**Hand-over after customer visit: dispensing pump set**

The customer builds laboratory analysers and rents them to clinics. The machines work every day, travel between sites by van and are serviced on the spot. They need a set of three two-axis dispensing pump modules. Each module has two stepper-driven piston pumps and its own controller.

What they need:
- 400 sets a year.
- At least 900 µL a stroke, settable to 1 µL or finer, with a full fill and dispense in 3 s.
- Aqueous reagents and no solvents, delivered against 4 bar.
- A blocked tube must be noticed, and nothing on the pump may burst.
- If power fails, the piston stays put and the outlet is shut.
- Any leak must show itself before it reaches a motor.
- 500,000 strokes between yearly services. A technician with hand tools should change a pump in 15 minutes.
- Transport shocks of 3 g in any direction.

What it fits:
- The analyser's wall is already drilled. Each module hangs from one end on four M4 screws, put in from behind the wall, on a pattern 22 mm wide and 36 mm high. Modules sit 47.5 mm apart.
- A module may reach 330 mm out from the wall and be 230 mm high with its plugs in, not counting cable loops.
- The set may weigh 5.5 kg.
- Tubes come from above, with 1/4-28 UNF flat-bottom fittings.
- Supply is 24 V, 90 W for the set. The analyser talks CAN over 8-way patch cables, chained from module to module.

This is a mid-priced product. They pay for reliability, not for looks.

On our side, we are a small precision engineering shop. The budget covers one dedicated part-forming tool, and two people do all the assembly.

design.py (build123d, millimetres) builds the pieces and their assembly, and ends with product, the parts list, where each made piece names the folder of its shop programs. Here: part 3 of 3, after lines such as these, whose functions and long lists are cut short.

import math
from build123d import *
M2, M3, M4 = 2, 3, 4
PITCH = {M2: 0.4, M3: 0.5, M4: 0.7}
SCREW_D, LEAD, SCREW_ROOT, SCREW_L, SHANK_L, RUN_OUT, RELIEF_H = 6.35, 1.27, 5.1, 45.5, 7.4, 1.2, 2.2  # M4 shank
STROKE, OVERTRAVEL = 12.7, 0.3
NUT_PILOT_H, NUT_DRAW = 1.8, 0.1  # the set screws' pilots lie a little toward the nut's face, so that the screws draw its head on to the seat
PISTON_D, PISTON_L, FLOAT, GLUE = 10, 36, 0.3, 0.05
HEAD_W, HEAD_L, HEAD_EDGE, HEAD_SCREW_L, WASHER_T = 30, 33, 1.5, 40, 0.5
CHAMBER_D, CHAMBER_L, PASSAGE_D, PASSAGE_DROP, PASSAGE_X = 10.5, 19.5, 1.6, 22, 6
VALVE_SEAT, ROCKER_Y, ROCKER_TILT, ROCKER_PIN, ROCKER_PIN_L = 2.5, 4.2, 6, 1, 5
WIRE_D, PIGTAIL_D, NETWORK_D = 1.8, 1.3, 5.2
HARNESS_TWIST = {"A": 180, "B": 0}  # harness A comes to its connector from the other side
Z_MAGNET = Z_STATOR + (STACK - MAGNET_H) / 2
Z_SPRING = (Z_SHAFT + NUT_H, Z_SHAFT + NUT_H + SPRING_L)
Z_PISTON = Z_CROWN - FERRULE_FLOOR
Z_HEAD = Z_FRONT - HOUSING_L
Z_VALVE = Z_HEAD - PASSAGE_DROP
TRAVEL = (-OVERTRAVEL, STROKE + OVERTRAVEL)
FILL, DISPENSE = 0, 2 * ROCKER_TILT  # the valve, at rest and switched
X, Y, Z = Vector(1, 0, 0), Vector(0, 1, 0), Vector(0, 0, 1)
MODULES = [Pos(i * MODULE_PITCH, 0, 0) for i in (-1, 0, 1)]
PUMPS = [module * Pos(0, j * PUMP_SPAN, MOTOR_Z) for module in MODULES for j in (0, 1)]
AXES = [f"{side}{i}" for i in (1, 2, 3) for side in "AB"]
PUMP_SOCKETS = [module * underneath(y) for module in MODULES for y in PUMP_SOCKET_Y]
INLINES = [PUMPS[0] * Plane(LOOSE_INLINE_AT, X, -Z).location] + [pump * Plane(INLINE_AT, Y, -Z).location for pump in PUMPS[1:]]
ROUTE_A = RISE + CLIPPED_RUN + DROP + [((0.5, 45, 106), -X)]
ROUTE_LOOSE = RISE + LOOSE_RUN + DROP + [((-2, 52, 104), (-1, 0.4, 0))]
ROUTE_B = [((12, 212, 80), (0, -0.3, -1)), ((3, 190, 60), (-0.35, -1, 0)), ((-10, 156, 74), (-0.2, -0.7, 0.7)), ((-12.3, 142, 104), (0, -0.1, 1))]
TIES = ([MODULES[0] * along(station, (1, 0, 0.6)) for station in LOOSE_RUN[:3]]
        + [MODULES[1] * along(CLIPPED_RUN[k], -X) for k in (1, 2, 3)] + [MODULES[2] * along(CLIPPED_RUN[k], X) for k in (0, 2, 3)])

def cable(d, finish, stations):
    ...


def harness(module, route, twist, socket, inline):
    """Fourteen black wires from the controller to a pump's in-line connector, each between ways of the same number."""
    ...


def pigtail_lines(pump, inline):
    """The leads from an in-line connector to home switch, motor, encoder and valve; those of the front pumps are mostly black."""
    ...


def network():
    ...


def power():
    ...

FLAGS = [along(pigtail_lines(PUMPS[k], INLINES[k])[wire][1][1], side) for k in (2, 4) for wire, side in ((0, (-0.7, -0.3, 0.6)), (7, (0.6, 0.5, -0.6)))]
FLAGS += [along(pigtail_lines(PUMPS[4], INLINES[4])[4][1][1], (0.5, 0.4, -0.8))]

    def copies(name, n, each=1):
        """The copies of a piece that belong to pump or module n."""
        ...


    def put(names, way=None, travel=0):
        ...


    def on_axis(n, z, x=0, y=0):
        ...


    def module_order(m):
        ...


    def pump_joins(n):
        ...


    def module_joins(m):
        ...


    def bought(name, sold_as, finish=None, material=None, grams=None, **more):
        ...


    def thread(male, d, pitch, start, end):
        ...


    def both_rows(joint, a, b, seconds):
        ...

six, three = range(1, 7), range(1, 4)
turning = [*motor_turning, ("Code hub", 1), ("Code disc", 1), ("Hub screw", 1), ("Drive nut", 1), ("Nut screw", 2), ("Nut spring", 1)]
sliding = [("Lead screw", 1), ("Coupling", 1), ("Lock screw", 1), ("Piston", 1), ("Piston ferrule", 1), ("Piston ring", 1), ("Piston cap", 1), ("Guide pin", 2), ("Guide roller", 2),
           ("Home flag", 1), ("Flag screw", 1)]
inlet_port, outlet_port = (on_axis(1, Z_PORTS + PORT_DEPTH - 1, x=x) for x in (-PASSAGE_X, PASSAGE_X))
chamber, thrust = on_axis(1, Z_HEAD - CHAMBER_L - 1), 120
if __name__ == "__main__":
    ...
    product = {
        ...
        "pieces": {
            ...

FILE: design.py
            **bought("Nut screw", "flat-point socket set screw M2 x 4", "blackened steel", "steel", 0.1,  # ISO 4026; thread-locked in the rotor, and its end forms its own thread in the acetal
                     threads=thread(True, M2, PITCH[M2], 0, NUT_PILOT_H - 4) + thread(True, M2, -PITCH[M2], NUT_PILOT_H - 4, -4)),
            **bought("Lock screw", "ISO4026 M2x6"),  # thread-locked, as is the lead screw's shank
            **bought("Housing screw", "ISO4762 M3x8", "stainless steel"),
            **bought("Hanger screw", "ISO4762 M3x12", "stainless steel"),
            **bought("Head washer", "ISO7089 M3", "stainless steel"),
            **bought("Head spring washer", "DIN137 M3", "stainless steel"),
            **bought("Head screw", "ISO4762 M3x40", "stainless steel"),  # 0.15 N m, or 8.5 MPa on the PPSU; the seal is radial and needs none of it
            **bought("Cradle screw", "ISO7045 M3x6", "stainless steel"),
            **bought("Peg screw", "ISO7045 M3x8", "stainless steel"),
            **bought("Pump screw", "ISO7380 M4x8", "stainless steel"),  # with a locking patch
            **bought("Host nut", "CLINCH M4"),
            **bought("Pump nut", "CLINCH M4"),
            **bought("Cradle nut", "CLINCH M3"),
            **bought("Lid nut", "CLINCH M3"),
            **bought("Standoff", "STANDOFF M3x5"),
        },
        "bodies": {
            "frame": ["Bracket-1", "Bracket-2", "Bracket-3"],
            **{f"rotor {name}": [copy for piece, each in turning for copy in copies(piece, n, each)] for n, name in zip(six, AXES)},
            **{f"backlash nut {name}": [f"Backlash nut-{n}"] for n, name in zip(six, AXES)},
            **{f"piston {name}": [copy for piece, each in sliding for copy in copies(piece, n, each)] for n, name in zip(six, AXES)},
            **{f"valve {name}": [f"Valve rocker-{n}"] for n, name in zip(six, AXES)},
        },
        "joins": [*[join for n in six for join in pump_joins(n)], *[join for m in three for join in module_joins(m)],
                  *[[f"Wire saddle-{k}", f"Bracket-{(k + 5) // 4}", "snap"] for k in range(1, 11)],
                  *[[f"Network plug-{k}", f"Network jack-{k // 2 + 1}", "snap"] for k in range(1, 6)]],
        "joints": [joint for n, name in zip(six, AXES) for joint in (
            {"name": f"piston {name}", "type": "slide", "on": "frame", "moves": f"piston {name}", "at": on_axis(n, Z_HEAD), "axis": [0, 0, 1], "range": list(TRAVEL)},
            {"name": f"rotor {name}", "type": "hinge", "on": "frame", "moves": f"rotor {name}", "at": on_axis(n, Z_MAGNET), "axis": [0, 0, 1]},
            {"name": f"backlash nut {name}", "type": "screw", "on": f"piston {name}", "moves": f"backlash nut {name}", "at": on_axis(n, Z_SPRING[1]), "axis": [0, 0, 1],
             "pitch": LEAD, "range": [-360 * end / LEAD for end in TRAVEL[::-1]]},
            {"name": f"valve {name}", "type": "hinge", "on": "frame", "moves": f"valve {name}", "at": on_axis(n, Z_VALVE, y=HEAD_W / 2 + ROCKER_Y), "axis": [0, 0, 1],
             "range": [FILL, DISPENSE], "holds_by": [f"Valve-{n}", f"Valve rocker-{n}"]})],  # held by the valve's own spring or solenoid
        "stops": [{"joint": f"{joint} {name}", "at": end, "between": pair} for n, name in zip(six, AXES)
                  for joint, ends, pair in (("piston", TRAVEL, [f"Guide roller-{2 * n}", f"Pump housing-{n}"]), ("valve", (FILL, DISPENSE), [f"Valve rocker-{n}", f"Valve-{n}"])) for end in ends],
        "couples": [couple for n, name in zip(six, AXES) for couple in (
            {"follows": f"rotor {name}", "drive": f"piston {name}", "ratio": -360 / LEAD, "between": [f"Drive nut-{n}", f"Lead screw-{n}"]},
            {"follows": f"backlash nut {name}", "drive": f"rotor {name}", "ratio": 1, "between": [f"Backlash nut-{n}", f"Rotor shaft-{n}"]})],
        # The board limits each phase to 0.6 A: 94 N mm at 2,000 steps a second, 101 slowly, and 1.8 W in the coils. At a friction of 0.12 the nuts' preload takes 21 N mm,
        # the bearings 2, and each newton 0.56. A blocked outlet shows as lag at the encoder and ends the move; a full stall gives 16 bar, or 22 at a friction of 0.08
        "drives": [{"joint": f"piston {name}", "by": [f"Stator-{n}", f"Rotor cup-{2 * n}"], "rated": thrust, "peak": 140, "speed": 10 * LEAD, "brake": False} for n, name in zip(six, AXES)],
        # The load is 31 N of liquid pressure and 14 N of drag in the two seals, given here as a weight
        "tools": [{"on": f"Piston-{n}", "at": on_axis(n, Z_PISTON - PISTON_L), "payload_kg": 4.6} for n in six],
        "springs": [{"copy": f"Nut spring-{n}", "from": [f"rotor {name}", on_axis(n, Z_SPRING[0])], "to": [f"backlash nut {name}", on_axis(n, Z_SPRING[1])]} for n, name in zip(six, AXES)],

        # Rails, for each module: 24 V, limited to 1.25 A, from the host by the supply plug and two black leads to J5, through a 3 A fuse; 5 V 0.5 A from the board's
        # step-down converter; 3.3 V 0.1 A from its regulator. The host's stop circuit cuts the 24 V, and a pin of the service socket J2 shuts both drivers off.
        # Each pump has fourteen black wires, way for way, from J1 (A) or J6 (B) to its in-line connector, and from there (colours as on pump B):
        #   motor, 0.6 A a phase (0.85 A at the crest): its own 65 V chopper driver, red, white, green and white leads on ways 12, 11, 9 and 10;
        #   encoder, 5 V 60 mA: a timer input of the microcontroller, brown, purple, blue, orange and yellow leads on ways 8, 4, 5, 7 and 6;
        #   home switch, 5 V 20 mA: a logic input, red, black and blue leads on ways 1, 2 and 3;
        #   valve, 24 V 65 mA: a low-side switch with a diode, two white leads on ways 13 and 14.
        # The controllers share a CAN bus on J3 and J4, which the host terminates. There is no brake, fan or stop button on the modules.
        "cables": [*network(), *power(),
                   *[wire for k in range(6) for wire in harness(MODULES[k // 2], ROUTE_B if k % 2 else ROUTE_A if k else ROUTE_LOOSE, HARNESS_TWIST[AXES[k][0]], PUMP_SOCKETS[k], INLINES[k])],
                   *[cable(PIGTAIL_D, f"{colour} plastic", line) for pump, at in zip(PUMPS, INLINES) for colour, line in pigtail_lines(pump, at)]],
        "order": [*[step for m in three for step in module_order(m)],
                  put(["@module 3"]), put(["@module 2"], -X, 20), put(["@module 1"], -X, 20),
                  *[step for n in six for step in ({"group": f"connector {n}", "steps": [put([f"Inline socket-{n}"]), put([f"Inline plug-{n}"], -Z, 10)]}, put([f"@connector {n}"], Z, 60))],
                  put([f"Power plug-{m}" for m in three], Z, 12), put(["Supply plug-1"], X, 20),
                  *[put([f"Network plug-{k}", f"Plug boot-{k}"], Z, 20) for k in six],
                  put(["Wire saddle-11", "Wire saddle-12"], Z, 20),
                  {"put": [f"Cable tie-{k + 1}" for k in range(len(TIES))] + ["Power tie-1"], "in_place": "tied"},
                  {"put": [f"Cable label-{m}" for m in three] + [f"Flag label-{k + 1}" for k in range(len(FLAGS))], "in_place": "wound"}],
        "show": [both_rows("piston", STROKE, 0, 1.3), both_rows("valve", DISPENSE, FILL, 0.15), both_rows("piston", 0, STROKE, 1.3), both_rows("valve", FILL, DISPENSE, 0.15),
                 both_rows("piston", STROKE, 0, 1.3), both_rows("valve", DISPENSE, FILL, 0.15), both_rows("piston", 0, 0, 1.3), both_rows("valve", FILL, FILL, 0.15)],
        "stands": False,
        "mounted": ["Bracket-1", "Bracket-2", "Bracket-3"],
        "spec": {
            "grams": 4600,
            "volts": 24,
            "watts": 90,
            # The thrust is what is left at the piston after all friction in the thread; the 45 N of work take 48 of the motor's 94 N mm
            "work": [{"drive": "piston A1", "by": "motor", "out": "piston A1", "travel": STROKE, "newtons": 45, "rated": thrust}],
            "loads": [{"in": "Port head-1", "bar": 22}],  # the worst stall against a blocked outlet; all six pumps are alike
            "mates": [["Port head-1", "1/4-28"]],
            "flows": [{"of": "water", "bar": 4, "in": start, "out": end, "open": {"valve A1": opened}, "shut": {"valve A1": shut}, "bore": PASSAGE_D / 2}
                      for start, end, opened, shut in ((inlet_port, chamber, FILL, DISPENSE), (chamber, outlet_port, DISPENSE, FILL))],
        },
    }
